Plants that fill paint and plaster into pails need a six-axis robot arm on a pedestal, with a gripper for a stack of four pails. It takes each stack from a conveyor, sets it on a pallet beside its neighbours, and lays cardboard sheets between layers. Lifting by hand costs these plants injuries and a shift of people.

The plant runs the robot with its own staff and pays for every repair. Its fitters have a fork truck and ordinary tools. Wearing parts should be trade items, and a damaged wrist must not stop the line for a day. The robot is bolted to a concrete floor and fed from a separate control cabinet.

The maker is a robot builder with machining, sheet metal, welding, painting and assembly of its own. Its suppliers offer all usual casting, forging, moulding, gear, hardening, drive and electronics work.

| Need | Target or limit |
|---|---|
| Volume | 300 a year |
| Payload at the tool flange, gripper included | 150 kg |
| Reach, vertical axis to wrist centre | 2,700 mm |
| Pails | 290 mm rim, 270 mm below it, 230 mm apart in the stack, up to 14 kg |
| Stacks on the pallet | rim to rim |
| Rate | one stack every 10 s |
| Stations round the robot | within 330° |
| Feet on the floor | within 1.4 x 1.4 m |
| Mass with pedestal and gripper | up to 2,000 kg |
| Supply | 400 V, 22 kW of motors (nominal), air at 6 bar |
| Hall | 5 to 45 °C |
| Tool flange | ISO 9409-1-160-6-M10 |
| Wrist exchange on site | 4 hours, two fitters |
| Works cost without cabinet | 45,000 euros |

The designer's answer:

### What a stack asks of the arm

Four pails weigh 56 kg, so the gripper may weigh 94 kg. Its frame and slides put the pail axis 530 mm ahead of the flange, which is 230 mm ahead of the wrist centre. I therefore take 150 kg with its centre about 0.55 m from the wrist's bending axis. Gravity loads the joints most with the whole arm stretched out level.

A1 is the vertical axis, A2 the shoulder, A3 the elbow and A4 to A6 the wrist. The shoulder stands 350 mm ahead of A1, the link is 1,250 mm long, and the forearm is 1,100 mm long with a 55 mm drop. That reaches 2,701 mm.

### Holding the arm out level

With estimated masses, the moment about A2 is 9.81 x (190 x 0.6 + 185 x 1.3 + 80 x 2.3 + 150 x 2.9) = 9.5 kNm. A 27 Nm motor through a 217:1 reducer gives 27 x 217 x 0.8 = 4.7 kNm. Without help the motor would need 55 Nm, which breaks the 22 kW limit, and the load would exceed the reducer's 7 kNm rating. A counterweight 0.5 m behind the shoulder would weigh about 1,400 kg, which breaks the mass limit.

I choose an oil cylinder that pulls on the link against two nitrogen accumulators. Its ring area, bore 60 and rod 36 mm, is 1,810 mm². Lowering the arm pushes 0.44 l of oil into 1.77 l of gas and raises 150 bar to about 200. On a 188 mm lever that gives 6.8 kNm and leaves A2 2.7 kNm. With the link upright the lever nearly vanishes, but so does the link's own moment. With the link leaning fully back and the forearm level, the cylinder pulls forward with 30 kN x 184 mm = 5.5 kNm against 1.8 kNm of gravity, so A2 has to hold 3.7 kNm there. With the link 60° up and the loaded forearm level over the back, it is about 4.4 kNm. At 45 °C the gas pulls 318 / 293 = 1.09 times as hard, and 4.2 x 1.09 + 0.2 = 4.8 kNm is more than the motor's 4.7. The oil must therefore be filled to about 140 bar instead of 150, and the accumulators precharged to 130 instead of 140; the level arm can spare the help.

### Wrist motors behind the elbow

The elbow holds 9.81 x (80 x 1.05 + 150 x 1.65) = 3.3 kNm, as its motors nearly balance the forearm. The drive is rated at 3.7. Three 13 kg motors out at the wrist would add 39 x 9.81 x 1.4 = 0.5 kNm and overload it. They stay in an upright row behind the elbow and drive three concentric shafts.

| Axis | Needs, kNm | Rated, kNm |
|---|---|---|
| A2 | 4.8 at 45 °C | 4.7 |
| A3 | 3.3 | 3.7 |
| A4 | 0.8 | 1.1 |
| A5 | 0.8 | 0.9 |
| A6 | little while the stack is upright | 0.84 |

The innermost shaft runs at 238°/s x 87 / 6 = 3,450 rpm. At 15 mm diameter on its 721 mm span it would whirl at about that speed. Its middle is therefore 21 mm thick, which lifts the whirling speed to about 4,800 rpm. Two bevel pairs in the fork turn the A5 and A6 drives outward to a belt in each cheek.

### Swinging from conveyor to pallet

A1 has a 20:88 gear pair ahead of a 42:1 reducer, 185:1 in all. Its peak of 11.8 kNm turns about 2,900 kg m² of stretched arm at 4 rad/s², so 110°/s is reached in 0.5 s and a 130° swing takes 1.7 s.

The axis turns ±185°. A fixed stop can't allow more than a full turn, so a lug on the column pushes a slider along a rod into a ring buffer. At peak torque the buffer sees about 7 MPa.

### Gripping every pail

Suction on the top lid would lift one pail only, since the pails are loose on each other. Tines under the stack would leave it unguided in the swing and drop it by their thickness. So each pail gets its own pair of jaws under the rim, eight jaws in all, on size 25 profile rails.

Each 40 mm cylinder closes its jaw with 0.6 MPa x 1,056 mm² = 630 N, but against the end of its 20 mm stroke. The pail is centred, not crushed. Open, the thin shells clear the pails of neighbouring stacks by about 4 mm, if the rows are staggered and the gripper backs out along a row. Two bars with suction cups swing down below the lowest jaws to lift the sheets.

### Iron, aluminium and the cost aim

At 300 a year, steel moulds for bodies this large would be a heavy charge on each robot, and welded bodies would need long hours of fitting. Sand casting gives the hollow shapes at the cost aimed for. It asks for draft, mostly 2°, cores that can be held and emptied, and 3 to 4 mm of stock on most machined faces.

Base, column and link arm are ductile iron. Forearm and wrist are A356 aluminium, because A3 has only 0.4 kNm to spare. The pedestal is welded from S235 box section and plate, with the base's seat faced afterwards. Its beams leave 270 mm above the floor, enough to reach the A1 oil drain.

Shafts are 42CrMo4, ground, and hardened at splines and seal tracks. The gripper's frame plates are laser cut aluminium with holes made in jigs.

### Trade parts

Motors, cycloidal reducers with their own main bearings, belts, bevel gears, rails, cylinders and valves are bought. A1 and A2 share one motor type, and the three wrist axes share another. All motors have holding brakes.

### Cables and hoses

Two cable bundles roll round a drum in the base in opposite ways, on acetal liners. The tool's air and bus run in an outside conduit, which slides through two guides on the forearm, so the wrist can draw length from a loop at the elbow.

### Building and repairing it

The A1 reducer, column and base are joined upside down, turned over and bolted to the pedestal. Shoulder drive and link arm follow. The counterbalance is then pinned in empty, to be filled in place, and the forearm comes after it.

The long shafts end in splined sleeves inside the forearm. A fitter removes twelve M10 screws through four bores in the fork, and the complete wrist slides off. The rear belts are set through two capped holes. Two pockets on the column take the truck's forks.

### Check against the brief

- **Payload:** missed by A2 in a hot hall, and not shown for A5. The gripper is estimated at 85 kg, which makes 141 kg with pails. A3 has about a tenth in hand, and A5 less, as it also lifts the wrist's own nose; its load must be worked out from the final masses.
- **Reach:** met, 2,701 mm.
- **Pails, rim to rim:** not shown for staggered rows. The 4 mm of side clearance must cover the errors of pails, jaws and robot, which have to be added up, and placing is to be tested. Missed for square rows, where an opening jaw would hit a stack that stands directly beside it. Such rows must be filled from the far corner, with the gripper coming in at 45°, so that both neighbours stand ahead of the jaws. Whether the wrist can do this all over the pallet has to be worked out before release.
- **Rate:** to be tested.
- **Stations:** met in travel, 370°. Cable life is to be tested.
- **Feet:** met, 1,210 x 1,270 mm. The connector box and its socket overhang them by 178 mm at the rear.
- **Mass:** not shown. I estimated 1,750 kg, but the pieces as drawn may come to about 1,930 kg, which leaves little room, so they must be added up before release, the iron castings lightened if need be, and the first robot must be weighed.
- **Supply:** met. The motors add up to 22.2 kW, nominally 22. The air drives are rated at 6 bar.
- **Hall temperature:** missed at A2, as above; the rest is to be tested. I allow 310 bar in the hot counterbalance.
- **Tool flange:** met, six M10 on a 160 mm circle.
- **Wrist exchange:** to be tested.
- **Cost:** not costed; quotes must be gathered for it. Sand castings, shared motors and flat gripper plates serve it.
- **Volume:** the processes suit 300 a year.

These weak spots stay open:

- The drum is tight. In a true half circle the bundles bend to about 95 mm inside, where 90 is usual. If the loop flattens, the thicker one may kink near the end of travel. It is a wearing part, and its loop must be tried on the first robot. If it kinks, it needs thinner cables.
- The conduit wears if A6 makes whole turns in every cycle, so the robot's program must keep A6 within half a turn to either side.
- The gripper can touch the forearm at A5 = -93° and the column at A3 = 143°, so the safety controller must stop them at -90° and 140°; the end stops come only at -125° and 155°.
- The end stops of A1 to A3 are sized for peak torque and a run-in at teaching speed. After a crash at full speed they must be replaced. A1 alone then brings ½ x 2,900 x 1.92² = 5.3 kJ, so a safety controller in the cabinet must slow these axes to teaching speed before they reach their stops. This may cost time at the outermost stations.
- At 20 mm, the base's floor beside the plinth would see about 300 MPa at an estimated 49 kNm. Ductile iron may yield there and let the arm fall, so a disc cast under the floor makes it 30 mm thick, for about 300 / 1.5² = 133 MPa. The disc reaches down into the pedestal's opening, as the drum has no height to spare; its 0.17 m² x 10 mm of iron weighs 12 kg. Outside the disc the floor is still 20 mm thick; the stress there must be worked out, and the floor should still be tested first.

design.py (build123d, millimetres) builds the pieces and their assembly, and ends with product, the parts list, where each made piece names the folder of its shop programs. Part 1 of 6:

FILE: design.py
"""Six-axis pail palletizing robot, 150 kg payload and 2700 reach, on its pedestal, with a gripper for a stack of four pails."""
import functools
import math
from bisect import bisect
from collections import defaultdict, namedtuple
from itertools import accumulate

from build123d import *


def polar(radius, angle, centre=(0, 0)):
    return centre[0] + radius * math.cos(math.radians(angle)), centre[1] + radius * math.sin(math.radians(angle))


def ring(pitch_d, count, first=0, centre=(0, 0)):
    return [polar(pitch_d / 2, first + 360 * k / count, centre) for k in range(count)]


def grid(us, vs):
    return [(u, v) for u in us for v in vs]


# ---------------------------------------------------------------- sizes
# In each link's own frame x points forward, y to the robot's left and z up.
# Axes
A2_OUT, A2_UP, LINK_L, ARM_L, ARM_DROP, FLANGE_OUT = 350, 750, 1250, 1100, -55, 230
FRONT = 270  # heading of A1's zero on the floor
POSE = {"A1": 100, "A2": -120, "A3": 95, "A4": 0, "A5": 25, "A6": 0}
RANGE = {"A1": (-185, 185), "A2": (-146, 0), "A3": (-119, 155), "A4": (-350, 350), "A5": (-125, 125), "A6": (-350, 350)}
SHOULDER, ELBOW, SHAFT_LINE, MIDDLE = (A2_OUT, A2_UP), (LINK_L, 0), (0, ARM_DROP), [(0, 0)]
STOCK, DRAFT = 4, math.tan(math.radians(2))  # on castings
PITCH = {3: 0.5, 4: 0.7, 5: 0.8, 6: 1, 8: 1.25, 10: 1.5, 12: 1.75, 16: 2, 20: 2.5, 24: 3}
CLEAR = {3: 3.4, 4: 4.5, 5: 5.5, 6: 6.6, 8: 9, 10: 11, 12: 13.5, 16: 17.5, 20: 22, 24: 26}
LEAD_IN, GROUND_LEAD, SEAL_LEAD = 0.8, (0.4, 1.5), (1.4, 4)  # chamfers; lead-ins for bearings and for seals: depth, length
PRESS, TIGHT = 0.03, 0.012  # interference of pressed pins, and of hubs and bearings on their shafts
SEAL_FIT = 0.06  # a ground shaft is so much under the size of its seal or bush
GAUGE_REACH, NOTCH_D, NOTCH_CORE = 18, 5, 2  # mastering: from a gauge cartridge's seat to the face with the notch on the other link
GAUGE_STOCK, GAUGE_SEAT_R, BACK_CUTTER = 3, 10, (80, 8)  # the seats behind the cast ears are faced with a disc cutter: diameter, width
EARTH_SEAT_D, EARTH_LUG_T = 22, 1  # bare spot face under an earth screw; thickness of a ring terminal

# Pedestal
PED_X, PED_Y, PED_H, TOP_T, TOP_HOLE = 1060, 1120, 460, 31.75, 600
TOP_SEAT_D, TOP_SEAT_DEEP = 1040, 2  # the base's seat is faced after welding
TOP_UNDER, TOP_TOOLING = TOP_T - TOP_SEAT_DEEP, grid((-315, 315), (-440, 440))
LEG, LEG_WALL, LEG_R, BEAM_W, BEAM_H, BEAM_WALL, BEAM_R = 200, 8, 16, 80, 160, 6, 12
FOOT, FOOT_T, FOOT_OUT = 300, 19.05, 25
LEG_AT = ((PED_X - LEG) / 2, (PED_Y - LEG) / 2)
LEG_L = PED_H - TOP_UNDER - FOOT_T
ANCHORS = [(115, 115), (-115, 115), (115, -115)]
AIR_UNIT_SCREWS, AIR_MODULES, AIR_PORT, AIR_PORT_X = grid((-150, 150), (0,)), grid((-96, -32, 32, 96), (40,)), (40, 10), 135

# Cycloidal reducers, in the usual sizes of their ratings; z runs from the output face toward the input
Reducer = namedtuple("Reducer", "out_d case_d flange_d length case_from flange bore case_m case_holes out_m out_tapped out_through ratio")
R1 = Reducer(360, 440, 520, 150, 18, (75, 110), 150, 16, ring(484, 16, 11.25), 16, ring(270, 16, 11.25), [], 42)
R2 = Reducer(290, 340, 400, 140, 14, (25, 60), 50, 12, ring(370, 20, 9), 16, ring(240, 16, 11.25), [], 217)
R3 = Reducer(236, 280, 330, 120, 12, (22, 50), 50, 12, ring(305, 20, 9), 12, ring(180, 18, 10), [], 219)
R4 = Reducer(164, 196, 249, 90, 8, (36, 50), 70, 10, ring(220, 12, 15), 10, [], ring(138, 8, 22.5), 125)
R5 = Reducer(130, 160, 190, 72, 12, (57, 69), 36, 8, ring(175, 12), 10, [], ring(104, 8, 22.5), 121)
R6 = R5._replace(flange=(52, 66), case_holes=ring(175, 12, 15), out_tapped=ring(76, 6, 30), out_through=[], ratio=87)
SINK, O_RING_AT, OUTPUT_RING_IN = 12, 10, 10  # depth of the counterbores in a carrier; the case's O-ring, from its flange; the output face's, under its diameter

# Servo motors with flanges to IEC 60072; z runs from the flange face along the shaft
Motor = namedtuple("Motor", "square length spigot flange_t m holes shaft_d shaft_l key")
BIG = Motor(190, 300, 180, 15, 12, ring(215, 4, 45), 32, 70, (10, 8, 5, 22))
ELBOW_MOTOR = BIG._replace(length=275)
SMALL = Motor(150, 215, 130, 12, 10, ring(165, 4, 45), 24, 36, (8, 7, 4, 22))
SPIGOT_L, RING_CHAMFER, PLUG_APART, PLUG_UP, FITTING_L = 4, 2.1, 28, 24, 14
KEY_15, KEY_30, KEY_50 = (5, 5, 3, 14), (5, 3, 1.9, 18), (6, 4, 2.5, 18)  # width, height, depth in the shaft, length; the thin tubes take small low keys, and their hubs are broached to suit

# Base
BASE_D, BASE_FLATS, BASE_RIM, BASE_SEAT, BASE_FLOOR = 1000, 860, 50, 46, 20
FLOOR_DISC_D, FLOOR_DISC_T = 576, 10  # thickens the floor round the plinth; it hangs in the pedestal's opening, clear of the drum's drain
BASE_BOLTS = ring(920, 4, 37.5) + ring(920, 4, 52.5)
BASE_PINS, BASE_PIN_D, BASE_PIN_SHANK = ring(920, 2, 45), 20, 12
A1_FACE, PLINTH_UNDER, PLINTH_FILLET, FACE_RING_D, FACE_RING_H = 130, 104, 20, 170, 2.3
BAND_R, BAND_T, BAND_Z, BAND_ARC, BAND_SCREW_Z, BAND_HOLE = 398, 1.9, (62, 234), 163, 73, 7
BAND_SCREWS = (-75, -25, 25, 75)  # angles from the middle of a half
BAND_MIDDLES = (-8, 188)
NECK_W, NECK_H, NECK_Y, TUNNEL_W, TUNNEL_Y, TUNNEL_Z = 216, 134, 505, 130, 340, (BASE_FLOOR + 4, 96)
DRUM_DRAIN, DRUM_DRAIN_D = (0, 295), 8  # outside the floor liner, over the hole in the pedestal
A1_GAUGE_R, A1_NOTCH_Z = 412, 238
# A1's drag stop: a lug of the column pushes a slider along a rod and into a buffer, which gives more than a full turn
DRAG_AT, DRAG_GUIDE, DRAG_FLOOR, DRAG_POST, DRAG_SEAT, DRAG_SCREWS = (0, 465, 128), (448, 76.2, 104), 27, 30, 11, grid((-72, -24, 24, 72), (0,))
DRAG_ROD_D, DRAG_ROD_UP, SLIDER_L, SLIDER_W, SLIDER_H, DRAG_LUG_W, DRAG_LUG_R, DRAG_LUG_Z = 40, 70, 50, 70, 113, 36, 480, (242, 272)
RING_BUFFER_D, RING_BUFFER_L = 80, 80  # 7 MPa at the drive's peak torque
DRAG_ROOM, DRAG_SET_SCREWS = DRAG_GUIDE[0] / 2 - DRAG_POST, ring(DRAG_GUIDE[0] - DRAG_POST, 2)
BOX_W, BOX_L, BOX_Z, BOX_WALL = 420, 280, (14, 158), 8  # connector box behind the base
BOX_SCREWS = grid((-94, 94), (52, 114))
LID_T, GASKET_T, GASKET_SQUEEZE, LID_SCREWS = 3.04, 2, 0.3, grid((-200, -67, 67, 200), (10, BOX_L - 10)) + grid((-200, 200), (BOX_L / 2,))
PARTITION_X, GROMMET_Y, GROMMET = -78, 140, (42, 42)  # the resolver board has a screened room of its own
ENTRY_AT, ENTRY_T, ENTRY_SCREWS, ENTRY_HOLES = (8, 62), 16, grid((-57, 57), (-30, 30)), {"Trunk": (-24, 0), "Line": (28, 0)}
ENTRY_BORES = {"Trunk": 40, "Line": 19}
BOARD_W, BOARD_L, BOARD_T, BOARD_AT, BOARD_Z = 100, 200, 1.6, (-138, 140), 32
BOARD_HOLES, RESOLVER_PLUGS, DATA_PLUG = grid((-44, 44), (-94, 0, 94)), grid((-24,), (-65, -45, -25, 25, 45, 65)), (22, 45)
MOTOR_SOCKET, DATA_SOCKET, TOOL_SOCKET, AIR_SOCKET, EARTH_SCREW = (0, 70), (-138, 112), (110, 70), (150, 70), (110, 125)
MOTOR_SOCKET_SCREWS = grid((-65, 65), (-16, 16))  # size 24 B bulkhead housing

# Column
COLUMN_UNDER, DECK_UNDER, A1_MOTOR_Z, COLUMN_WALL = A1_FACE + R1.flange[1], 325, 362, 14
GEAR_M, PINION_Z, PINION_L, PINION_HUB, WHEEL_Z, WHEEL_SPAN, BACKLASH = 3, 20, 48, 18, 88, (160, 185), 0.15
A1_MOTOR_ANGLE, WHEEL_BORE, PINION_BORE = 100, 114, BIG.shaft_d - 0.04  # shrunk on warm
A1_MOTOR = polar(GEAR_M * (PINION_Z + WHEEL_Z) / 2, A1_MOTOR_ANGLE)
A2_FACE, A2_MOTOR_Y, COLUMN_LEFT = -150, 30, 305
COLUMN_RIGHT = A2_FACE + R2.flange[1]
FAR_WALL, COLUMN_TOOLING = COLUMN_RIGHT + 4, [polar(376, angle) for angle in (58, 122, -105, -45)]
# Outlines run counter-clockwise round circles (u, v, radius, crown); a negative radius is a hollow curve.
COLUMN_SIDE = [(*SHOULDER, 228, 42), (-310, 1140, -440, 52), (-355, 605, 60, 22), (-355, 300, 60, 22), (285, 300, 60, 30)]
COLUMN_ROOM = [(430, 610, 70, 36), (130, 1000, 50, 4), (-345, 1000, 54, 20), (-345, 300, 54, 20), (283, 310, 50, 28)]
DOME_WINDOW, DOME_RIM, COLUMN_BOSSES = [(*SHOULDER, 160), (205, 668, 68)], (13, 4), grid((-275, -345), (545,))
TRUNNION, BALANCER_Y, BALANCER_HALF, LUG_T = (-340, 620), -260, 135, 40
POCKET_L, POCKET_W, POCKET_H, POCKET_WALL, POCKET_R, POCKET_Z, POCKET_PLATE_T = 430, 180, 90, 5, 10, 455, 12.7
POCKETS, POCKET_SCREWS, POCKET_DRAINS = [(95, 418), (-250, -548)], grid((-50, 50), (0,)), grid((-150, 150), (0,))
STOP_BLOCK, STOP_SEAT, STOP_SCREWS, STOP_DOWEL = (90, 50), 35, grid((-24, 24), (0,)), (16, 30)
A2_STOP_H, A3_STOP_H, BUFFER_L, BUFFER_PLATE, BUFFER_LIFT = 76, 52, 40, 6, 0.5  # a buffer covers its block's side: under 10 MPa at the drive's peak torque
A2_STOP_BOSS_D, A2_STOP_R, A2_STOP_ANGLE, A3_STOP_R, A3_STOP_ANGLES = 106, 246, 182, 212, (36, 0)
A3_LUG_R, STOP_LUG_D, A2_OVERRUN = 232, 60, 1
A2_NOTCH_Y, A2_GAUGE_R, A2_GAUGE_ANGLE = COLUMN_RIGHT - 4, 246, 85
RATING_PLATE, RATING_AT, RATING_SCREWS = (110, 70, 1.21), (60, 680), grid((-48, 48), (0,))

# Link arm
LINK_PARTING, LINK_INNER, LINK_OUTER, LINK_TAPER, LINK_WALL = -225, -182, -400, 3.6, 12
A3_FACE, A2_SCREW_Y, A3_RECESS_Y, A3_SCREW_Y, REGISTER = -175, -190, -290, -280, 5
CRANK, PIN_D, EYE_RACE_W = (-20, 200), 25, 54
CLEVIS_GAP, CLEVIS_CAST, CLEVIS_BOSS_D = EYE_RACE_W + 0.4, 62, 60  # milled between two bosses in the cored slot
PIN_KEEPER_D, PIN_KEEPER_T, PIN_KEEPER_SCREWS = 50, 4.76, grid((-19, 19), (0,))
A3_GAUGE_AT, NOTCH_BLOCK, NOTCH_BLOCK_SEAT, NOTCH_BLOCK_SCREWS = (50, -305), (20, 50, 50), 43, grid((0,), (-16, 16))
NOTCH_PAD_D, NOTCH_PAD_Y, GAUGE_DOWEL = 58, LINK_INNER + 2, (5, 16)  # the notch block is dowelled
NOTCH_BLOCK_AT, LINK_BOSSES = (LINK_L + A3_GAUGE_AT[1], -A3_GAUGE_AT[0]), [(570, 10), (570, -75), (420, -85)]
LINK_SIDE = [(640, -1632, -1500, 52), (*ELBOW, 138, 18), (520, 834, -700, 52), (*CRANK, 58, 14), (50, -105, 85, 50)]
# The link swells into a hub round the A2 reducer: rows of y, reach along the link, radius there. The two ends of the hub's collar meet the A2 buffers.
HUB_ROWS = [(LINK_PARTING, 510, 115), (-208, 500, 113), (-193, 476, 113), (-183, 430, 118), (-174, 380, 130), (-160, 332, 148), (-139, 296, 167), (-116, 275, 183), (-100, 266, 191),
            (A2_NOTCH_Y + GAUGE_STOCK, 263, 194)]
HUB_R, HUB_BORE, HUB_FLOOR, HUB_TOE, A2_NOTCH_ANGLE = 230, 424, LINK_INNER - 2, (*polar(165, 203), 104), A2_GAUGE_ANGLE - 90
LINK_GATE = (HUB_TOE[0] - HUB_TOE[2], HUB_TOE[1])
CABLE_HOLE, CORE_HOLE, LINK_TOOLING = (1065, 20), (805, 15), grid((-200,), (-35, 35)) + grid((1090,), (-5, 45))

# Forearm: rows of x, z from, z to, half width, fullness
ARM_REAR, ARM_FRONT, ARM_WALL, A3_MOTOR_Y, A3_FLOOR = -210, 680, 12, 126, -48
ARM_ROWS = [(-214, -308, 198, 98, 7), (-114, -284, 184, 102, 6), (-14, -250, 166, 106, 5), (86, -222, 136, 110, 4), (186, -204, 102, 116, 3),
            (286, -194, 84, 121, 2.4), (386, -188, 78, 124, 2.1), (486, -184, 74, 125, 2), (586, -181, 71, 125, 2), (684, -180, 70, 125, 2)]
ARM_RIGHT = A3_FACE + R3.flange[1]
MOTOR_PITCH, BULKHEAD = 165, (-82, -62)
WRIST_MOTORS = [(0, ARM_DROP + k * MOTOR_PITCH) for k in (1, -1, 0)]  # A4, A5, A6
CAP_AT, CAP_HOLE, CAP_Y = (425, ARM_DROP), 80, 116
BELT_HOLES, BELT_HOLE_D, BELT_HOLE_Y = grid((-135,), (ARM_DROP + 130, ARM_DROP - 130)), 50, 99  # the rear belts are set and checked through them
A3_OIL_Y, A3_GAUGE_Y, ARM_KEEL_Z = A3_FLOOR - 4, NOTCH_PAD_Y + NOTCH_BLOCK[2] + GAUGE_REACH, -246
RAIL_L, RAIL_W, RAIL_H, RAIL_WALL, RAIL_FLOOR, RAIL_TILT, RAIL_START, RAIL_SCREWS = 830, 100, 30, 5, 10, 5, (-215, 0, 210), grid((40, 270), (0,))

# Cable clamps
CLAMP_BORES, CLAMP_FOOT = {"Conduit": 56, "Harness": 48, "Trunk": 33, "Motor": 25, "Branch": 21, "Hose": 12, "Air": 10}, 22
STAND_CLAMP, OUTRIGGER_CLAMP, LEVER_CLAMP = (0, 492), 280, 110
RAIL_GUIDE, GUIDE_BORE, GUIDE_MOUTH, GUIDE_L, GUIDE_WALL, GUIDE_UP = (805, 0), 64, 80, 56, 6, 49  # the conduit slides through a guide on the hose rail, and one on an arm behind it
GUIDE_ARM_X, GUIDE_ARM_KNEE, GUIDE_ARM_SLOPE, GUIDE_ARM_REACH, GUIDE_ARM_T, GUIDE_ARM_H = 650, -130, 35, 65, 15.88, 24
GUIDE_ARM_SCREWS = grid((GUIDE_ARM_X,), (-30, 30))
TRUMPET_R, TRUMPET_FLARE = 120, 28
RING_R, RING_Z, RING_ANGLES = 347, 326, (90, 40, -10)
BOWL, GLAND_ANGLE = [(694, 368), (1040, 500)], 143  # diameter and level of the cone under the column, from which the conduit starts
CONDUIT_NECK, CONDUIT_BEND, CONDUIT_TURN = 6, 50, 120  # its elbow fitting leads it over the slider of the A1 stop
CONDUIT_UP = CONDUIT_NECK + CONDUIT_BEND
# The cables cross A1 in two spiral-wrapped bundles, which roll round the drum in opposite ways. The lower runs lie on an acetal liner between plinth and kerb,
# the upper ones in an acetal tray that turns with the column, so neither slides. Each loop bends across the drum's diagonal,
# 238 between its runs: about 95 inside, or 8 diameters of the thickest cable
FLOOR_R, SKIRT_R, SKIRT_Z, FLOOR_ANGLES, SKIRT_ANGLES, LOOP_SPARE, RISER_R, RISER_ANGLES = 222, 362, 258, (110, 70), (222, 135), 15, 299, (186, 168)
LINER_T, FLOOR_LINER, SKIRT_LINER, LOOP_WALL, LOOP_FOOT, LOOP_SCREW = 3, (436, 580), (604, 752), 3, 6, (0, 30)
FLOOR_LINER_SCREWS, SKIRT_LINER_SCREWS, LOOP_UP = ring(560, 6, 30), [polar(314, angle) for angle in range(-120, 121, 60)], CLAMP_BORES["Trunk"] / 2 + LOOP_WALL
KERB_D, KERB_H, KERB_ARC, KERB_ANGLES = (488, 512), 30, 54, range(150, 391, 60)
TRAY_D, TRAY_DROP, TRAY_SCREW_R, TRAY_ANGLES = (716, 790), 25, 388, range(20, 360, 30)
TRAY_SCREWS = [polar(TRAY_SCREW_R, angle) for angle in TRAY_ANGLES]
TUB_BOSSES, HOLDER_AT, HOLDER_HOLE, HOLDER_SCREWS, HOLDER_T = grid((125,), (405, 470)), (270, 438), 56, grid((-42, 42), (0,)), 8

# Wrist drive, measured along the forearm from A3
BELT_PITCH, BELT_LAND, REAR_TEETH, REAR_BELT_W, CHEEK_TEETH, CHEEK_BELT_W, PULLEY_RIM = 5, 0.57, 44, 25, 28, 15, 2.5
REAR_PULLEY_W = REAR_BELT_W + 2 * PULLEY_RIM
SHAFT_D, A4_SECTION, A5_SECTION = 15, (50, 41, 7), (30, 23, 5)  # tubes: diameter of the ends, bore, depth of the seats in it
ROLLER_D, CHEEK_ROLLER, REAR_ROLLERS = 26, (-120, 36.5), [(49.25, ARM_DROP + side * (MOTOR_PITCH - 28)) for side in (1, -1)]  # on the belts' backs
COUPLING_X, A5_PULLEY_X, A4_PULLEY_X = -204, -148, -116
A4_TUBE, A5_TUBE, A6_SHAFT, PULLEY_SHAFT = (A4_PULLEY_X, 546), (A5_PULLEY_X, 578), (-172, 600), (-172, -66)
A4_BODY, A5_BODY, A6_BODY = (52, -70, 511), (32, -109, 539), (21, -143, 573)  # the thicker middle of each: diameter, from, to
A4_TUBE_KEYS, A5_TUBE_KEYS, A6_SHAFT_KEYS = (A4_PULLEY_X + 9, 518), (A5_PULLEY_X + 8, 552), (-170, 583)
BULKHEAD_KEEPERS, HOUSING_BEARING_X = ring(87, 2, 90, SHAFT_LINE), 677
# The long shafts stay in the forearm and end in splined sleeves. The wrist has three stub shafts, which slide into them one after the other.
Spline = namedtuple("Spline", "module teeth start length relief")
A4_SPLINE, A5_SPLINE, A6_SPLINE, SPLINE_PLAY = Spline(1, 44, 658, 22, 12), Spline(0.8, 35, 630, 19, 8), Spline(0.8, 16, 604, 17, 8), 0.04
A4_SLEEVE, A5_SLEEVE, A6_SLEEVE = (62, A4_BODY[2], 688), (38, 548, 648), (26, 580, 620)  # diameter, from, to
A4_STUB, A5_STUB, A6_STUB = (52, 715, 770), (32, 802, 842), (18, 843, 872)  # diameter under the seal, shoulder, front end
A4_STUB_BORES, A5_STUB_BORES = (37, 36, 42, 7), (21, 20, 24, 5)  # seat of the rear bearing, bore, seat of the seal and its depth
A4_STUB_KEY, A5_STUB_KEY, A6_STUB_KEY, STUB_BEARING_W = 735, 818, 856, 4
# Shorter shafts, each measured from the axis that it crosses
A3_SHAFT, A3_SHAFT_KEYS, CROSS_SHAFT, CROSS_KEYS = (-100, 54), (-90, 28), (18, 158), (20, 141)
A5_INPUT, A5_INPUT_KEYS, A6_INPUT, A6_INPUT_KEYS = (77, 158), (95, 141), (18, 182), (20, 150)
Bevel = namedtuple("Bevel", "module teeth face hub back bore key")
BEVEL_TUBE, BEVEL_LARGE, BEVEL_SMALL = Bevel(2.5, 26, 11, 50, 73, 30, KEY_30), Bevel(2.5, 26, 11, 36, 50, 15, KEY_15), Bevel(2, 22, 9, 26, 34, 15, KEY_15)

# Wrist, measured from its centre
A4_FACE, CROSS_X, FORK_GAP, CHEEK_FLOOR, CHEEK_RIM, COVER_H, CHEEK_PULLEY_Y = -295, -210, 102, 116, 130, 39, 139
HOUSING_FRONT = A4_FACE - R4.flange[1]
HOUSING_L = HOUSING_FRONT + ARM_L - ARM_FRONT
HOUSING_SCREWS, HOUSING_SEAT, HOUSING_SPIGOT, HOUSING_FLOOR, PLATE_D = ring(222, 12), 18, 190, 30, 120
FORK_REAR, WRIST_HALF = A4_FACE - R4.flange[0] + 1.5, CHEEK_RIM + COVER_H
# Fork and covers are cut from one form, which starts as round as the forearm: rows of x, half height, half width, fullness
WRIST_ROWS = [(FORK_REAR - 3, 124.5, 124.5, 2.07), (-320, 124.5, 126.5, 2.08), (-295, 124.3, 136.5, 2.13), (-260, 122, 157, 2.2), (-220, 118, 168, 2.36), (-170, 116, WRIST_HALF, 2.73),
              (-120, 116.2, WRIST_HALF, 3.34), (-75, 119.2, WRIST_HALF, 4.03), (-40, 121.1, WRIST_HALF, 4.52), (-15, 121.8, WRIST_HALF, 4.67), (0, 122, WRIST_HALF, 4.7)]
CHEEK = [(0, 0, 135), (-163, 0, 105)]  # seat of a cover
COVER_SCREWS, COVER_SEAT, COVER_WALL = [polar(102.8, 50), polar(102.8, -50), *grid((-100,), (-87, 87)), *grid((-222,), (-62, 62))], 6, 6
# The A4 reducer's screws lie in a groove under the fork's rim; A4 is turned to bring one of four bores in the fork over each
A4_GROOVE_D, A4_GROOVE_FLOOR, A4_ACCESS_D, A4_ACCESS = 239, -283, 18, R4.case_holes[1::3]
A4_SCREWS = [at for at in R4.case_holes if at not in A4_ACCESS] + A4_ACCESS
A5_FACE, A6_FACE, SWING_HALF = CHEEK_FLOOR - R5.flange[0], 202, 98
SWING_FRONT = A6_FACE - R6.flange[1]
CROSS_BEARINGS, SWING_BEARING = (60, CHEEK_FLOOR - 11), 44
KEEPER_SCREWS, KEEPER_T = grid((0,), (-23.5, 23.5)), 1.6  # their washers reach over a bearing's outer ring
SUPPORT_SCREWS, JOURNAL_T, SLEEVE_T, SLEEVE_D, SLEEVE_L, FLANGE_SEAT = ring(84, 6, 30), 8, 6, 198, 53, -18.5
SLEEVE_X, INPUT_COVER_T, INPUT_COVER_HUB = A6_FACE - R6.flange[0], 7, 10
FORK_CROTCH, STOP_PAD, STOP_PAD_UP, STOP_PAD_WALL, STOP_PAD_SCREWS = 62, (132, 28, 8), 36, 22, grid((-56, 56), (0,))  # A5's stops
A4_GAUGE_X, A5_GAUGE_AT, GAUGE_CAP_HOLE, GAUGE_CAP_SEAT, A6_GAUGE_X = -308, (-88, 0), 25, COVER_H - 1, 196
TOOL_SCREWS, TOOL_PIN, TOOL_D, TOOL_BORE = ring(160, 6, 30), [(80, 0)], 200, 100  # ISO 9409-1-160-6-M10

# Counterbalance; x runs from the trunnions toward the crank pin
# A2's stroke pushes 0.44 l of oil into 1.77 l of nitrogen: from 150 bar to 207 slowly, to 256 at full speed, and to 307 at 55 C on the buffer.
BALANCER_TAIL, HEAD_X, HEAD_T = -235, 325, 38.1  # the link arm clears the head with the A2 buffer pressed in
BORE_D, BARREL_D, BARREL_L, BARREL_SEAT, ROD_D, ROD_L, EYE_L = 60, 80, 345, 4, 36, 400, 70
PISTON_L, PISTON_FLOOR, PISTON_RING, PISTON_WASHER_T = 44, 28, (35, 39), 3
TRUNNION_FLOAT, TRUNNION_JOURNAL, TRUNNION_FIT = 1, 28, 0.04  # side play of the housing; length of a pin's running part, and what it is under size (f7)
PISTON_SEAL, OIL_WAY, CRANK_PIN = (12, 20), 16, (LINK_OUTER + 4.5, LINK_INNER - 0.5)
PULLER_M, PULLER_DEEP = 16, 24  # thread for a puller in the crank pin's outer end
GLAND_D, GLAND_IN, GLAND_T, GLAND_SCREWS, ROD_SEAL_D = 56, 17, 16, ring(80, 6), 44
GLAND_RING, ROD_SEAL, WIPER = (-14, -10), (-5, 2), (9, GLAND_T)  # from the head's face
BARREL_CAP_T, BARREL_SCREWS, SPOT_FACE, EDGE_PORT, BONDED_T = 9.53, ring(70, 8, 22.5), 0.5, 135, 1.5
ACCUMULATORS, HEAD_SCREWS = grid((0,), (-84, 84)), grid((-88, 88), (-52, 0, 52)) + grid((-52, 52), (-118, 118))

# Gripper, measured from the tool flange
ADAPTER_T, PLATE_T, UPRIGHT_X, UPRIGHT_W, UPRIGHT_WALL, UPRIGHT_Y, UPRIGHT_Z, BACK_T = 30, 19.05, 80, 60, 4, 170, (-490, 480), 9.53
UPRIGHT_R, BACK_NOTCH_Z = 6, 340
FRAME_X = ADAPTER_T + PLATE_T
FRAME_W, BACK_X = 2 * UPRIGHT_Y + UPRIGHT_W, FRAME_X + UPRIGHT_X
ADAPTER_BOLTS, STAND_BOLTS, OUTRIGGER_BOLTS = [grid((-UPRIGHT_Y, UPRIGHT_Y), zs) for zs in ((-100, -40, 120), (370, 460), (-475, -335))]
FRAME_BOLTS, SPACER_D = ADAPTER_BOLTS + STAND_BOLTS + OUTRIGGER_BOLTS, 12
JAW_LEVELS, PAIL_X, PAIL_R = [330 - 230 * k for k in range(4)], 530, 135
JAW_STROKE, JAW_Y, SLIDE_DOWN = 20, 226, 70  # the jaws shut on their cylinders' ends, which centres the pail; its rim rests on them
WEBS = [(a + b) / 2 - SLIDE_DOWN for a, b in zip(JAW_LEVELS, JAW_LEVELS[1:])]  # the hoses are tied to them
# Each jaw runs on a size 25 profile rail, with its cylinder below
SLIDE_X, SLIDE_APART = BACK_X + BACK_T, 32
GUIDE_Y, GUIDE_SCREWS, GUIDE_SEAT, CARRIAGE_X, CARRIAGE_Y, CARRIAGE_W = (25, 175), grid((40, 100, 160), (0,)), SLIDE_X + 13, SLIDE_X + 40, 122, 48
CARRIER_T, CARRIAGE_SCREWS = 28, grid((CARRIAGE_Y - 25, CARRIAGE_Y + 25), (-17.5, 17.5))
CARRIER_SCREWS = grid((CARRIAGE_X + CARRIER_T / 2,), (-12, 12))
CYLINDER_W, CYLINDER_Y, CYLINDER_SCREWS, CYLINDER_SEAT, SLIDE_PORTS, SLIDE_PISTON = 54, (65, 160), [(73, -18), (152, 18)], SLIDE_X + 46, (90, 135), 142
JAW_ROD, JAW_SWITCH, SWITCH_L = (SLIDE_X + CYLINDER_W / 2, 0), (SLIDE_X + CYLINDER_W + 3, 14), 64
SENSOR_AT, SENSOR, SENSOR_SCREWS = (-95, 165), (32, 20, 22), grid((-12, 12), (0,))  # it sees the top pail, and so a whole stack
JAW_PLATE_X, JAW_PLATE_NOSE, JAW_PLATE_H, JAW_PLATE_T, JAW_T = (108, 313), 25, 140, 15.88, 7.94
JAW_HOLE, JAW_HOLE_D = (156, 0), 40  # rail and carriage are greased through it
JAW_SCREWS = grid((215, 320), (JAW_Y + JAW_PLATE_T / 2,))
SHELL_T, SHELL_H, SHELL_ARC, LINING_T = 1.9, 80, 76, 3
# Angles from straight ahead. Open, the jaws clear stacks that stand rim to rim, 290 apart, ahead and 60 degrees to either side.
SHELL_MIDDLE, JAW_ROOT, JAW_TIP = 108, 142, 80
SWIVEL, SWIVEL_OUT, SWIVEL_PORTS, OUTRIGGER_T, LEVER_T, LEVER_W, LEVER_L = (440, -405), 22, grid((0,), (-14, 14)), 12.7, 15.88, 56, 250
SWIVEL_SCREWS, LEVER_SCREWS, SWIVEL_L = ring(82, 4, 45), ring(34, 4, 45), 74
BAR_L, BAR_H, BAR_W, BAR_T, BAR_R, CUPS, CUP_HOLE, BAR_SCREW_Z = 630, 65, 55, 3.04, 4, grid((-160, 160), (-32,)), 12.5, (-50, -25)
# The stand is a channel whose flanges widen downward, as gussets: their rear edge in x and z; the left one has an ear for the conduit's clamp
STAND_T, STAND_R, STAND_Z = 4.76, 6, (348, 785)
STAND_X, STAND_Y = BACK_X + BACK_T + STAND_T, FRAME_W / 2 + STAND_R + STAND_T
GUSSET, GUSSET_EAR = [(97, STAND_Z[1]), (38, 545), (38, 440), (95, STAND_Z[0])], [(-22, 515), (-22, 470)]
# Control box, in its own frame: x to the left, y up and z forward
CONTROL_BOX, CONTROL_LID, CONTROL_AT, CONTROL_T, CONTROL_R, POST_L = (380, 225, 90.2), (390, 235, 42), (0, 672), 1.9, 2, 90
CONTROL_SCREWS, CONTROL_IN_AT, CONTROL_OUT_AT, CONTROL_GLAND_AT = grid((-165, 165), (-88, 88)), (-50, 26), (70, 26), (-45, 28)
HAT_RAIL_AT, HAT_RAIL_L, HAT_RAIL_H, HAT_RAIL_SCREWS = (0, 45), 300, 7.5, grid((-142, 142), (0,))  # EN 60715, 35 x 7.5
COUPLER, COUPLER_X, INPUT_MODULE, INPUT_MODULE_X = (70, 90, 66), 80, (180, 90, 52), -45
COUPLER_TERMINALS, INPUT_TERMINALS = grid((16, -16), (22,)), [(14.5 * k - 80, 22) for k in range(12)]
# The valve terminal lies on the left gusset, its solenoids over the upright
VALVE_X, VALVE_Z, VALVE_H, VALVE_BED = (42, 102, 146, 215), (350, 556), 62, 14  # rear end, valves, sub-bases, front end
VALVE_ROWS = [373 + 32 * k for k in range(6)]  # a valve for each pair of jaws, one for the swivels, and the ejector
VALVE_PORTS = [(STAND_Y + y, z) for z in VALVE_ROWS for y in (8.5, 23.5, 38.5, 53.5)]
VALVE_INLET, VALVE_SOCKET, VALVE_SCREWS = (190, STAND_Y + 36), (180, 440), grid((60, 112), (497, 540))


# ---------------------------------------------------------------- sketches and features
# A feature names its axis ("x", "y", "z" or a plane), the places (u, v) across it, and the levels along it at which it starts and ends.
def across(axis, level=0):
    if isinstance(axis, Plane):
        return axis.offset(level)
    return {"x": Plane.YZ.offset(level), "y": Plane.XZ.offset(-level), "z": Plane.XY.offset(level)}[axis]


def spot(axis, level, at=(0, 0)):
    return across(axis, level).from_local_coords(tuple(at))


def facing(axis, level, at=(0, 0), way=1, turn=0):
    """A place on the axis whose z points along it (way 1) or against it (way -1)."""
    return Location(Plane(spot(axis, level, at), across(axis).x_dir, (spot(axis, 1) - spot(axis, 0)) * way)) * Rot(0, 0, turn)


def shifted(points, by):
    return [(u + by[0], v + by[1]) for u, v in points]


def disc(d, at=(0, 0)):
    return Pos(*at) * Face(Wire.make_circle(d / 2))


def polygon(points, r=0):
    face = Face(Wire.make_polygon([(*p, 0) for p in points]))
    return face.fillet_2d(r, face.vertices()) if r else face


def oblong(u0, u1, v0, v1, r=0):
    return polygon([(u0, v0), (u1, v0), (u1, v1), (u0, v1)], r)


def centred(w, h, r=0, at=(0, 0)):
    return oblong(at[0] - w / 2, at[0] + w / 2, at[1] - h / 2, at[1] + h / 2, r)


def hexagon(flats):
    return polygon(ring(flats / math.cos(math.pi / 6), 6))


def octagon(w, h, cut_w, cut_h, r=0, ridge=0):
    half = [(w / 2, cut_h - h / 2), (w / 2, h / 2 - cut_h), (w / 2 - cut_w, h / 2), *[(0, h / 2 + ridge)] * bool(ridge), (cut_w - w / 2, h / 2)]
    return polygon(half + [(-u, -v) for u, v in half], r)


def corners(u0, u1, v0, v1, r, crown=0):
    return [(u0 + r, v0 + r, r, crown), (u1 - r, v0 + r, r, crown), (u1 - r, v1 - r, r, crown), (u0 + r, v1 - r, r, crown)]


def outline(circles, inset=0, crown=0):
    """Arcs and tangents round the circles, drawn in by inset and by that share of each circle's crown."""
    circles = [(Vector(c[0], c[1]), c[2] - inset - crown * sum(c[3:])) for c in circles]
    normals = [math.degrees(math.atan2((q - p).Y, (q - p).X) - math.acos((r - s) / (q - p).length)) for (p, r), (q, s) in zip(circles, circles[1:] + circles[:1])]
    edges = []
    for k, (centre, r) in enumerate(circles):
        start, end, (after, s) = normals[k - 1], normals[k], circles[(k + 1) % len(circles)]
        sweep_angle = (end - start) % 360 - 360 * (r < 0)
        edges.append(Edge.make_three_point_arc(*(centre + polar(r, start + sweep_angle * f) for f in (0, 0.5, 1))))
        edges.append(Edge.make_line(centre + polar(r, end), after + polar(s, end)))
    return Face(Wire(edges))


def sector(r0, r1, angle):
    arcs = [Edge.make_three_point_arc(*(polar(r, way * a) for a in (-angle / 2, 0, angle / 2))) for r, way in ((r1, 1), (r0, -1))]
    return Face(Wire([arcs[0], Edge.make_line(arcs[0] @ 1, arcs[1] @ 0), arcs[1], Edge.make_line(arcs[1] @ 1, arcs[0] @ 0)]))


def prism(axis, sketch, a, b):
    return Solid.extrude(across(axis, a) * sketch, spot(axis, b) - spot(axis, a))


def spun(axis, profile, at=(0, 0)):
    """The solid that a profile of (diameter, level) or (diameter, level, fillet) sweeps round the axis."""
    face = polygon([(p[0] / 2, p[1]) for p in profile])
    for d, level, r in (p for p in profile if len(p) == 3):
        face = face.fillet_2d(r, [face.vertices().sort_by_distance((d / 2, level, 0))[0]])
    return facing(axis, 0, at) * Solid.revolve(Plane.XZ * face, 360, Axis.Z)


def cone(axis, d, root, tip, at=(0, 0), r=0):
    """A drafted boss or pocket of diameter d at its tip."""
    return spun(axis, [(0, root), (d + 2 * DRAFT * abs(tip - root), root), (d, tip, r) if r else (d, tip), (0, tip)], at)


def drafted(axis, circles, parting, *ends, draft=DRAFT):
    """A body that has the outline at the parting and narrows toward each end."""
    return Solid.make_loft([across(axis, v) * outline(circles, draft * abs(v - parting)).outer_wire() for v in sorted((parting, *ends))], ruled=True)


def crowned(axis, circles, root, top, inset=0, crown=1, taper=0):
    """A body that rises from its outline with draft and rounds over into a flat top, which slopes along u by the angle taper."""
    sections = []
    for s in (k / 6 for k in range(7)):
        rise = s * (1.75 - 0.75 * s)
        wire = outline(circles, inset + DRAFT * abs(top - root) * rise, crown * s ** 3).outer_wire()
        sections.append(Location(across(axis, root + (top - root) * rise)) * Rot(0, taper * rise, 0) * wire)
    return Solid.make_loft(sections)


def flowing(rows, wall=0):
    """A smooth body along x through rows (x, z from, z to, half width, fullness), with draft to both sides of y = 0."""
    sections = []
    for x, z0, z1, half, n in rows:
        high, wide, edges = (z1 - z0) / 2 - wall, half - wall, []
        for side in (1, -1):
            turns = [k * math.pi / 400 for k in range(401)]
            rise = [abs(math.sin(t)) ** (2 / n) if 0 < k < 400 else 0 for k, t in enumerate(turns)]
            fine = [Vector(x, side * wide * r, (z0 + z1) / 2 + (high - DRAFT * wide * r) * math.copysign(abs(math.cos(t)) ** (2 / n), math.cos(t))) for t, r in zip(turns, rise)]
            run = [0, *accumulate((b - a).length for a, b in zip(fine, fine[1:]))]
            spots = [(bisect(run, s := run[-1] * k / 16) - 1, s) for k in range(1, 16)]
            points = [fine[0], *(fine[i] + (fine[i + 1] - fine[i]) * ((s - run[i]) / (run[i + 1] - run[i])) for i, s in spots), fine[-1]]
            ways = [Vector(0, way * side, -DRAFT).normalized() * (run[-1] / 16) for way in (1, -1)]
            edges.append(Edge.make_spline(points, ways, parameters=list(range(17)), scale=False))
        sections.append(Wire(edges))
    return Solid.make_loft(sections)


def pad(axis, sketch, a, b, mode=Mode.ADD):
    sketches = sketch if isinstance(sketch, list) else [sketch]
    extrude([across(axis, a) * s for s in sketches], abs(b - a), (spot(axis, b) - spot(axis, a)).normalized(), mode=mode)


def window(axis, sketch, a, b):
    pad(axis, sketch, a, b, Mode.SUBTRACT)


def turned(profile):
    revolve(Plane.XZ * polygon([(d / 2, z) for d, z in profile]), Axis.Z)


def ground_bar(d, a, b):
    turned([(0, a), (d - 2 * LEAD_IN, a), (d, a + LEAD_IN), (d, b - LEAD_IN), (d - 2 * LEAD_IN, b), (0, b)])


def ground(outside, inside):
    """A long bar or tube that is ground to two rows of (diameter, level)."""
    turned(outside + inside[::-1])


def sunk(axis, points, a, b, profile):
    """Holes of a profile (diameter, depth) that start at level a and run toward b."""
    tool = spun("z", [(0, profile[0][1]), *profile, (0, profile[-1][1])])
    add([facing(axis, a, at, math.copysign(1, b - a)) * tool for at in points], mode=Mode.SUBTRACT)


def pierced(axis, points, d, a, b):
    sunk(axis, points, a, b, [(d, 0), (d, abs(b - a))])


def drilled(axis, points, d, a, b, blind=False):
    """A blind one ends in the drill's point."""
    deep = abs(b - a)
    sunk(axis, points, a, b, [(d, 0), (d, deep)] + [(0.1, deep + 0.3 * d)] * blind)


def reamed(axis, points, d, a, b, blind=False):
    """H7; the drill's point under a blind one isn't drawn"""
    pierced(axis, points, d, a, b)


def tapped(axis, points, m, a, b, blind=True, pitch=None):
    """A blind one is drilled three pitches deeper."""
    deep, p = abs(b - a), pitch or PITCH[m]
    core = round(m - p + 0.01, 1)
    sunk(axis, points, a, b, [(m, 0), (m, deep)] + [(core, deep), (core, deep + 3 * p)] * blind)


def faced(axis, points, d, a, b):
    """A round cut with a flat floor at b: a machined face, spot face, counterbore or clearance bore."""
    pierced(axis, points, d, a, b)


def bored(axis, points, d, a, b, lead=LEAD_IN):
    """An H7 seat with a lead-in."""
    sunk(axis, points, a, b, [(d + 2 * lead, 0)] * bool(lead) + [(d, lead), (d, abs(b - a))])


def notched(axis, points, d, a, b):
    """The countersunk notch that a gauge cartridge's pin drops into."""
    sunk(axis, points, a, b, [(d, 0), (NOTCH_CORE, (d - NOTCH_CORE) / 2), (NOTCH_CORE, abs(b - a))])


def milled(axis, sketch, a, b):
    window(axis, sketch, a, b)


def back_faced(seat, away):
    """A seat that faces away from the spindle; the disc cutter comes in from the side away."""
    d, width = BACK_CUTTER
    window(Plane(seat.origin, away, seat.z_dir), disc(d, (d / 2 - GAUGE_SEAT_R, 0)), 0, width)


def grooved(d0, d1, a, b):
    """A turned groove from the surface d0 to its floor d1."""
    revolve(Plane.XZ * oblong(min(d0, d1) / 2, max(d0, d1) / 2, a, b), Axis.Z, mode=Mode.SUBTRACT)


def key_outline(key, z, length):
    return outline([(0, z + key[0] / 2, key[0] / 2), (0, z + length - key[0] / 2, key[0] / 2)])


def key_seat(d, key, z, bar=0):
    milled("x", key_outline(key, z, key[3]), max(d + 2, bar) / 2, d / 2 - key[2])


def keyway(d, key, a, b):
    window("z", oblong(0, d / 2 + key[1] - key[2] + 0.3, -key[0] / 2, key[0] / 2), a, b)


def keyed_bore(d, key, a, b):
    pierced("z", MIDDLE, d, a, b)
    keyway(d, key, a, b)


def flank(module, teeth, backlash):
    """Radii and half angles along an involute tooth, from root to tip."""
    pitch_r, angle = module * teeth / 2, math.radians(20)
    base, root, tip = pitch_r * math.cos(angle), pitch_r - 1.25 * module, pitch_r + module
    unroll = lambda r: math.tan(math.acos(base / r)) - math.acos(base / r)
    start = max(base, root)
    radii = [start + (tip - start) * f for f in (0, 0.15, 0.4, 0.7, 1)]
    points = [(r, math.degrees((math.pi * module / 2 - backlash) / (2 * pitch_r) + unroll(pitch_r) - unroll(r))) for r in radii]
    return [(root, points[0][1])] * (root < base) + points


def hobbed(module, teeth, a, b, backlash=BACKLASH):
    side, edges = flank(module, teeth, backlash), []
    for middle in (360 * k / teeth for k in range(teeth)):
        for way in (-1, 1):
            points = [Vector(polar(r, middle + way * half)) for r, half in side]
            edges += [Edge.make_spline(points[-5:])] + [Edge.make_line(*points[:2])] * (len(points) > 5)
        (root, foot), (tip, land) = side[0], side[-1]
        edges.append(Edge.make_three_point_arc(*(polar(tip, middle + t) for t in (-land, 0, land))))
        edges.append(Edge.make_three_point_arc(*(polar(root, middle + t) for t in (foot, 180 / teeth, 360 / teeth - foot))))
    window("z", Face(Wire.make_circle(module * (teeth / 2 + 2)), [Wire(edges)]), a, b)


def spline_outline(spline):
    """The broach of a sleeve: the shaft's teeth at full thickness, with room over their tips."""
    side = flank(spline.module, spline.teeth, 0)[-4:]
    side += [(side[-1][0] + 0.2 * spline.module, 0.7 * side[-1][1])]
    return [polar(r, 360 * k / spline.teeth + way * half) for k in range(spline.teeth) for way in (-1, 1) for r, half in side[::-way]]


def broached(points, a, b):
    window("z", polygon(points), a, b)


def stud_holes(places, m, deep, blind=False):
    """Tapped holes for clamps, glands, plugs or cartridges that stand on the planes."""
    for place in places:
        tapped(place, MIDDLE, m, 0, -deep, blind, min(PITCH.get(m, 1.5), 1.5))


def oil_ports(places, deep):
    """Filler and drain holes for taper plugs, which seal in the thread."""
    stud_holes(places, 16, deep if deep < 30 else 12, deep >= 30)
    for place in places * (deep >= 30):
        drilled(place, MIDDLE, 12, -16, -deep, blind=True)


def earth_bosses(places, high):
    return [cone(place, EARTH_SEAT_D, -high, GAUGE_STOCK) for place in places]


def earth_seats(places, stock=GAUGE_STOCK):
    for place in places:
        faced(place, MIDDLE, EARTH_SEAT_D + 8, stock, 0)
        tapped(place, MIDDLE, 8, 0, -13)


def stop_seat(place):
    tapped(place, STOP_SCREWS, 16, 0, -28)
    reamed(place, MIDDLE, STOP_DOWEL[0], 0, -STOP_DOWEL[1] / 2, blind=True)


def radial(angle, radius, z):
    return Plane((*polar(radius, angle), z), (*polar(1, angle + 90), 0), (*polar(1, angle), 0))


# ---------------------------------------------------------------- seats of clamps, plugs and gauge cartridges; x runs along the cable
def on_link_back(x, z, inside=False):
    return Plane(Location(across("y", LINK_OUTER + LINK_WALL * inside)) * Rot(0, LINK_TAPER, 0) * Pos(x, z, 0) * Rot(180 * inside, 0, 0))


def on_barrel(centre, radius, angle, y):
    (x, z), (u, v) = polar(radius, angle, centre), polar(1, angle)
    return Plane((x, y, z), (0, 1, 0), (u, 0, v))


A2_STOP_SEAT = Plane(facing("y", COLUMN_RIGHT, polar(A2_STOP_R, A2_STOP_ANGLE, SHOULDER), -1, A2_STOP_ANGLE))
RAIL = Plane(Pos(*RAIL_START) * Rot(0, RAIL_TILT, 0))
GUIDE_ARM_SEAT = Plane(Pos(GUIDE_ARM_X, GUIDE_ARM_KNEE, 0) * Rot(GUIDE_ARM_SLOPE, 0, 0) * Pos(0, -GUIDE_ARM_REACH, 0))
FLOOR_CLAMPS = [Plane(facing("z", BASE_FLOOR, polar(FLOOR_R, angle), 1, angle - 90)) for angle in FLOOR_ANGLES]
SKIRT_CLAMPS = [Plane(facing("z", SKIRT_Z, polar(SKIRT_R, angle), -1, 90 - angle)) for angle in SKIRT_ANGLES]
TUB_CLAMPS = [Plane(facing("y", 0, at)) for at in TUB_BOSSES]
BOWL_FOOT, BOWL_TOP = (Vector(*polar(d / 2, GLAND_ANGLE), z) for d, z in BOWL)
CONDUIT_GLAND = Plane((BOWL_FOOT + BOWL_TOP) / 2, BOWL_TOP - BOWL_FOOT, (BOWL_TOP - BOWL_FOOT).cross(Vector(polar(1, GLAND_ANGLE - 90))))
RING_CLAMPS = [Plane(facing(radial(angle, RING_R, RING_Z), 0, turn=180)) for angle in RING_ANGLES]
LINK_CLAMPS, INNER_CLAMPS = [on_link_back(170, -95), Plane(Location(on_link_back(890, 10)) * Rot(0, 0, 55))], [on_link_back(330, 10, inside=True), Plane(facing("y", LINK_INNER - LINK_WALL, (890, 20), -1))]
AIR_CLAMPS = [Plane((-PED_X / 2, 440, -TOP_T / 2), (0, 1, 0), (-1, 0, 0))] + [Plane((x, PED_Y / 2, -TOP_T / 2), (1, 0, 0), (0, 1, 0)) for x in (-400, 170)]
ARM_CLAMP, WRIST_CLAMP = Plane(facing("z", 85.2, (292, 0), turn=90)), Plane(facing("y", 101, (-180, 70), turn=90))
STOP_PADS = [on_barrel((CROSS_X, 0), FORK_CROTCH, side * (RANGE["A5"][1] - 90), 0) for side in (1, -1)]
STOP_PADS = [Plane(facing(face, 0, (0, side * STOP_PAD_UP))) for face, side in zip(STOP_PADS, (1, -1))]
# Every gear room has a filler and a drain
A1_FILLER, A1_DRAIN = Plane(facing("z", 352, (-170, 70))), Plane(facing("z", PLINTH_UNDER - 2, way=-1))
A2_FILLER, A2_DRAIN = on_barrel(SHOULDER, 228, 96, -12), Plane(facing("y", A2_MOTOR_Y - 6, polar(160, -75, SHOULDER)))
A3_FILLER, A3_DRAIN = on_barrel((0, 0), 182, 72, A3_OIL_Y), Plane(facing("z", ARM_KEEL_Z, (A3_GAUGE_AT[0], A3_OIL_Y), -1))

HOUSING_PLUGS = [radial(angle, 125.4, HOUSING_FLOOR + 1) for angle in (105, -105)]
FORK_PLUGS, SWING_PLUGS, NOSE_PLUGS = [[Plane(facing("z", side * z, at, side)) for side in (1, -1)] for z, at in ((121.5, (-243, 0)), (96.8, (0, 42)), (98, (115, 0)))]
# Each earth wire has a screw of its own, and leaves it along x. The first on the base takes the second earth conductor from the cabinet
PEDESTAL_EARTHS = [Plane(facing("z", TOP_SEAT_DEEP - SPOT_FACE, polar(580, 29), turn=209))]
BASE_EARTHS = [Plane(facing("z", BASE_RIM + 8, polar(445, angle), turn=angle)) for angle in (151, 29)] + [Plane(facing("z", BASE_FLOOR + 6, (-90, 335), turn=-55))]
COLUMN_EARTHS = [Plane(facing("z", 380, (x, -15), turn=turn)) for x, turn in ((-100, 180), (-50, 0))]
LINK_EARTHS = [Plane(facing("y", A2_SCREW_Y - 8, polar(90, angle), -1, angle)) for angle in (22.5, -22.5)]
ARM_EARTHS = [Plane(facing("y", 106, (-105, 135), turn=-20))]
# The pins meet their notches with A2 at -90, A3 at 90 and the other axes at 0.
A1_GAUGE = Plane(facing("z", A1_NOTCH_Z + GAUGE_REACH, (-A1_GAUGE_R, 0)))
A2_GAUGE = Plane(facing("y", A2_NOTCH_Y + GAUGE_REACH, polar(A2_GAUGE_R, A2_GAUGE_ANGLE, SHOULDER)))
A3_GAUGE = Plane(facing("y", A3_GAUGE_Y, A3_GAUGE_AT))
A4_GAUGE = Plane(facing("y", R4.case_d / 2 + GAUGE_REACH, (A4_GAUGE_X, 0)))
A5_GAUGE = Plane(facing("y", -CHEEK_FLOOR, A5_GAUGE_AT, -1))
A6_GAUGE = radial(0, SLEEVE_D / 2, A6_GAUGE_X - SLEEVE_X)


# ---------------------------------------------------------------- base
@functools.cache
def base_skin():
    with BuildPart() as skin:
        add(spun("z", [(0, -STOCK), (BASE_D, -STOCK), (BASE_D - 6, BASE_RIM - 2, 14), (2 * BAND_R, BASE_RIM + 4), (2 * BAND_R - 1.2, 86), (768, 86, 4), (762, BASE_FLOOR, 10),
                       (396, BASE_FLOOR, PLINTH_FILLET), (386, A1_FACE + REGISTER + STOCK), (0, A1_FACE + REGISTER + STOCK)]))  # rim, lip for the band, floor and plinth
        half = BASE_FLATS / 2
        pad("y", polygon([(-half, -STOCK), (half, -STOCK), (half - 2, 46), (half - 60, 160), (60 - half, 160), (2 - half, 46)]), -BASE_D, BASE_D, Mode.INTERSECT)
        add(cone("z", FLOOR_DISC_D + 2 * STOCK, 0, -FLOOR_DISC_T))  # disc under the floor
        add(drafted("z", corners(-NECK_W / 2 - 3, NECK_W / 2 + 3, 372, NECK_Y + 5.5, 10), -STOCK, NECK_H, draft=0.02))  # neck for the connector box
        add(drafted("z", corners(-100, 100, A1_GAUGE_R - 12, A1_GAUGE_R + 10, 8), NECK_H - 4, A1_NOTCH_Z + STOCK, draft=0.02))  # wall in the band's gap
        add(earth_bosses(BASE_EARTHS, 12))
        (inner, outer), top = KERB_D, BASE_FLOOR + KERB_H  # kerb of the cable loops
        kerb = spun("z", [(inner - 6, 0), (inner - 6, BASE_FLOOR), (inner, BASE_FLOOR, 2.5), (inner + 2, top, 4), (outer - 2, top, 4), (outer, BASE_FLOOR, 2.5), (outer + 6, BASE_FLOOR), (outer + 6, 0)])
        add([kerb & prism("z", Rot(0, 0, angle) * sector(FLOOR_R, SKIRT_R, KERB_ARC), 0, top + 1) for angle in KERB_ANGLES])
    return skin.part


@functools.cache
def base_room():
    with BuildPart() as room:
        add(cone("z", 332, -FLOOR_DISC_T - 1, PLINTH_UNDER - 2, r=8))
        pad("y", oblong(-TUNNEL_W / 2, TUNNEL_W / 2, *TUNNEL_Z, 14), TUNNEL_Y, NECK_Y + 60)  # cable tunnel
        pad("y", oblong(-NECK_W / 2 + 14, NECK_W / 2 - 14, 40, DRAG_AT[2] - 24, 12), TUNNEL_Y, NECK_Y - 26)
    return room.part


def make_base():
    top = A1_FACE + REGISTER
    with BuildPart() as base:
        add(base_skin())
        add(base_room(), mode=Mode.SUBTRACT)
        milled("z", Face(Wire.make_circle(BASE_D / 2 + 40), [Wire.make_circle(FLOOR_DISC_D / 2)]), -FLOOR_DISC_T - 1, 0)  # seat, round the disc
        faced("z", R1.out_tapped, 30, PLINTH_UNDER - 3, PLINTH_UNDER)
        faced("z", MIDDLE, 420, top + STOCK, top)
        bored("z", MIDDLE, R1.out_d, top, A1_FACE)
        faced("z", MIDDLE, FACE_RING_D, A1_FACE, A1_FACE - FACE_RING_H)  # O-ring
        oil_ports([A1_DRAIN], 26)
        drilled("z", R1.out_tapped, CLEAR[R1.out_m], A1_FACE, PLINTH_UNDER)
        faced("z", BASE_BOLTS, 50, BASE_RIM + 8, BASE_SEAT)
        faced("z", BASE_BOLTS, CLEAR[24], BASE_SEAT, 0)
        reamed("z", BASE_PINS, BASE_PIN_D, BASE_RIM + 6, 0)
        for z in (0, NECK_H):  # face for the connector box
            milled("z", oblong(-NECK_W / 2 - 25, NECK_W / 2 + 25, NECK_Y, NECK_Y + 26, 12), z, NECK_H / 2 + (z < 1))
        tapped("y", BOX_SCREWS, 8, NECK_Y, NECK_Y - 16)
        milled("z", centred(NECK_W + 50, DRAG_GUIDE[1] + 8, 12, DRAG_AT), NECK_H, DRAG_AT[2])
        tapped("z", shifted(DRAG_SCREWS, DRAG_AT), 16, DRAG_AT[2], DRAG_AT[2] - 24, blind=False)
        milled("z", centred(NECK_W + 30, 46, 12, (0, A1_GAUGE_R)), A1_NOTCH_Z + STOCK, A1_NOTCH_Z)
        notched("z", [(0, A1_GAUGE_R)], NOTCH_D, A1_NOTCH_Z, A1_NOTCH_Z - 4)
        for seat in FLOOR_CLAMPS:
            tapped(seat, [LOOP_SCREW], 8, 0, -13)
        tapped("z", FLOOR_LINER_SCREWS, 4, BASE_FLOOR, BASE_FLOOR - 11)
        drilled("z", [DRUM_DRAIN], DRUM_DRAIN_D, BASE_FLOOR, 0)
        earth_seats(BASE_EARTHS)
        for angle in (middle + a for middle in BAND_MIDDLES for a in BAND_SCREWS):
            tapped(radial(angle, BAND_R, BAND_SCREW_Z), MIDDLE, 6, 1, -16, blind=False)
    return base.part


# ---------------------------------------------------------------- column
def column_foot():
    return spun("z", [(0, COLUMN_UNDER - STOCK), (800, COLUMN_UNDER - STOCK), (800, 270, 10), (672, 284, 40), (520, 352, 40), (0, 352)])


def column_bowl(wall=0):
    (foot, low), (top, high) = BOWL
    return spun("z", [(0, 262), (foot - 2 * wall, 262), (foot - 2 * wall, low + wall / 2, 40), (top - 2 * wall, high + wall / 2, 100), (1500, 1100), (0, 1100)])


def column_dome(wall):
    """The room round the A2 motor, or with a wall the barrel that holds it."""
    root = A2_MOTOR_Y - 6 if not wall else COLUMN_RIGHT
    dome = spun("y", [(0, root), (400 + 2 * wall, root, 12), (400 + 2 * wall, 170, 200), (300 + 2 * wall, 296), (0, 296)], SHOULDER)
    return dome + prism("y", outline(DOME_WINDOW, -wall), 190 - wall, COLUMN_LEFT + 20)


A2_EAR = [(*polar(r, A2_GAUGE_ANGLE, SHOULDER), half) for r, half in ((205, 26), (A2_GAUGE_R, 13))]


def drag_lug():
    half = [(385, 50), (424, DRAG_LUG_W / 2), (DRAG_LUG_R + 5, DRAG_LUG_W / 2)]
    return drafted("y", corners(380, DRAG_LUG_R, *DRAG_LUG_Z, 5), 0, -50, 50) & prism("z", polygon([(x, -y) for x, y in half] + half[::-1]), *DRAG_LUG_Z)


@functools.cache
def column_skin():
    lug_out = BALANCER_Y - BALANCER_HALF - LUG_T
    with BuildPart() as skin:
        add(crowned("y", COLUMN_SIDE, 0, COLUMN_LEFT))
        add(drafted("y", COLUMN_SIDE, 0, FAR_WALL))
        add(column_bowl(), mode=Mode.INTERSECT)
        add(column_foot())
        add(cone("y", 424, -40, COLUMN_RIGHT - STOCK, SHOULDER))  # seat of the A2 reducer
        add(cone("y", A2_STOP_BOSS_D, FAR_WALL + 38, COLUMN_RIGHT - STOCK, polar(A2_STOP_R, A2_STOP_ANGLE, SHOULDER)))  # seat of the stop block
        add(drag_lug())
        add(drafted("y", corners(-A1_GAUGE_R - 13, -380, A1_NOTCH_Z + 3, A1_GAUGE.origin.Z + GAUGE_STOCK, 3), 0, -14, 14))  # ears of the gauge cartridges
        add(drafted("y", A2_EAR, A2_GAUGE.origin.Y + GAUGE_STOCK, COLUMN_RIGHT + 1))
        add(cone("y", 40, COLUMN_LEFT - 30, RING_R, (0, RING_Z)))  # boss of a conduit clamp
        add(drafted("y", [(u, v, r + DOME_RIM[0]) for u, v, r in DOME_WINDOW], COLUMN_LEFT - 6, COLUMN_LEFT + DOME_RIM[1]))  # rim of the motor's window
        add([cone("y", 24, COLUMN_LEFT - 6, COLUMN_LEFT + 5, at, 3) for at in COLUMN_BOSSES])  # bosses for further fittings
        add(drafted("y", [(*TRUNNION, 72), (-362, 440, 40), (-190, 440, 40)], 0, lug_out))  # bracket of the counterbalance
        for (x, y), root in zip(POCKETS, (COLUMN_LEFT - 40, lug_out + 10)):  # ledges under the fork pockets
            add(drafted("y", corners(x - 78, x + 78, POCKET_Z - 38, POCKET_Z + 9, 14), root, y + math.copysign(30, y)))
    return skin.part
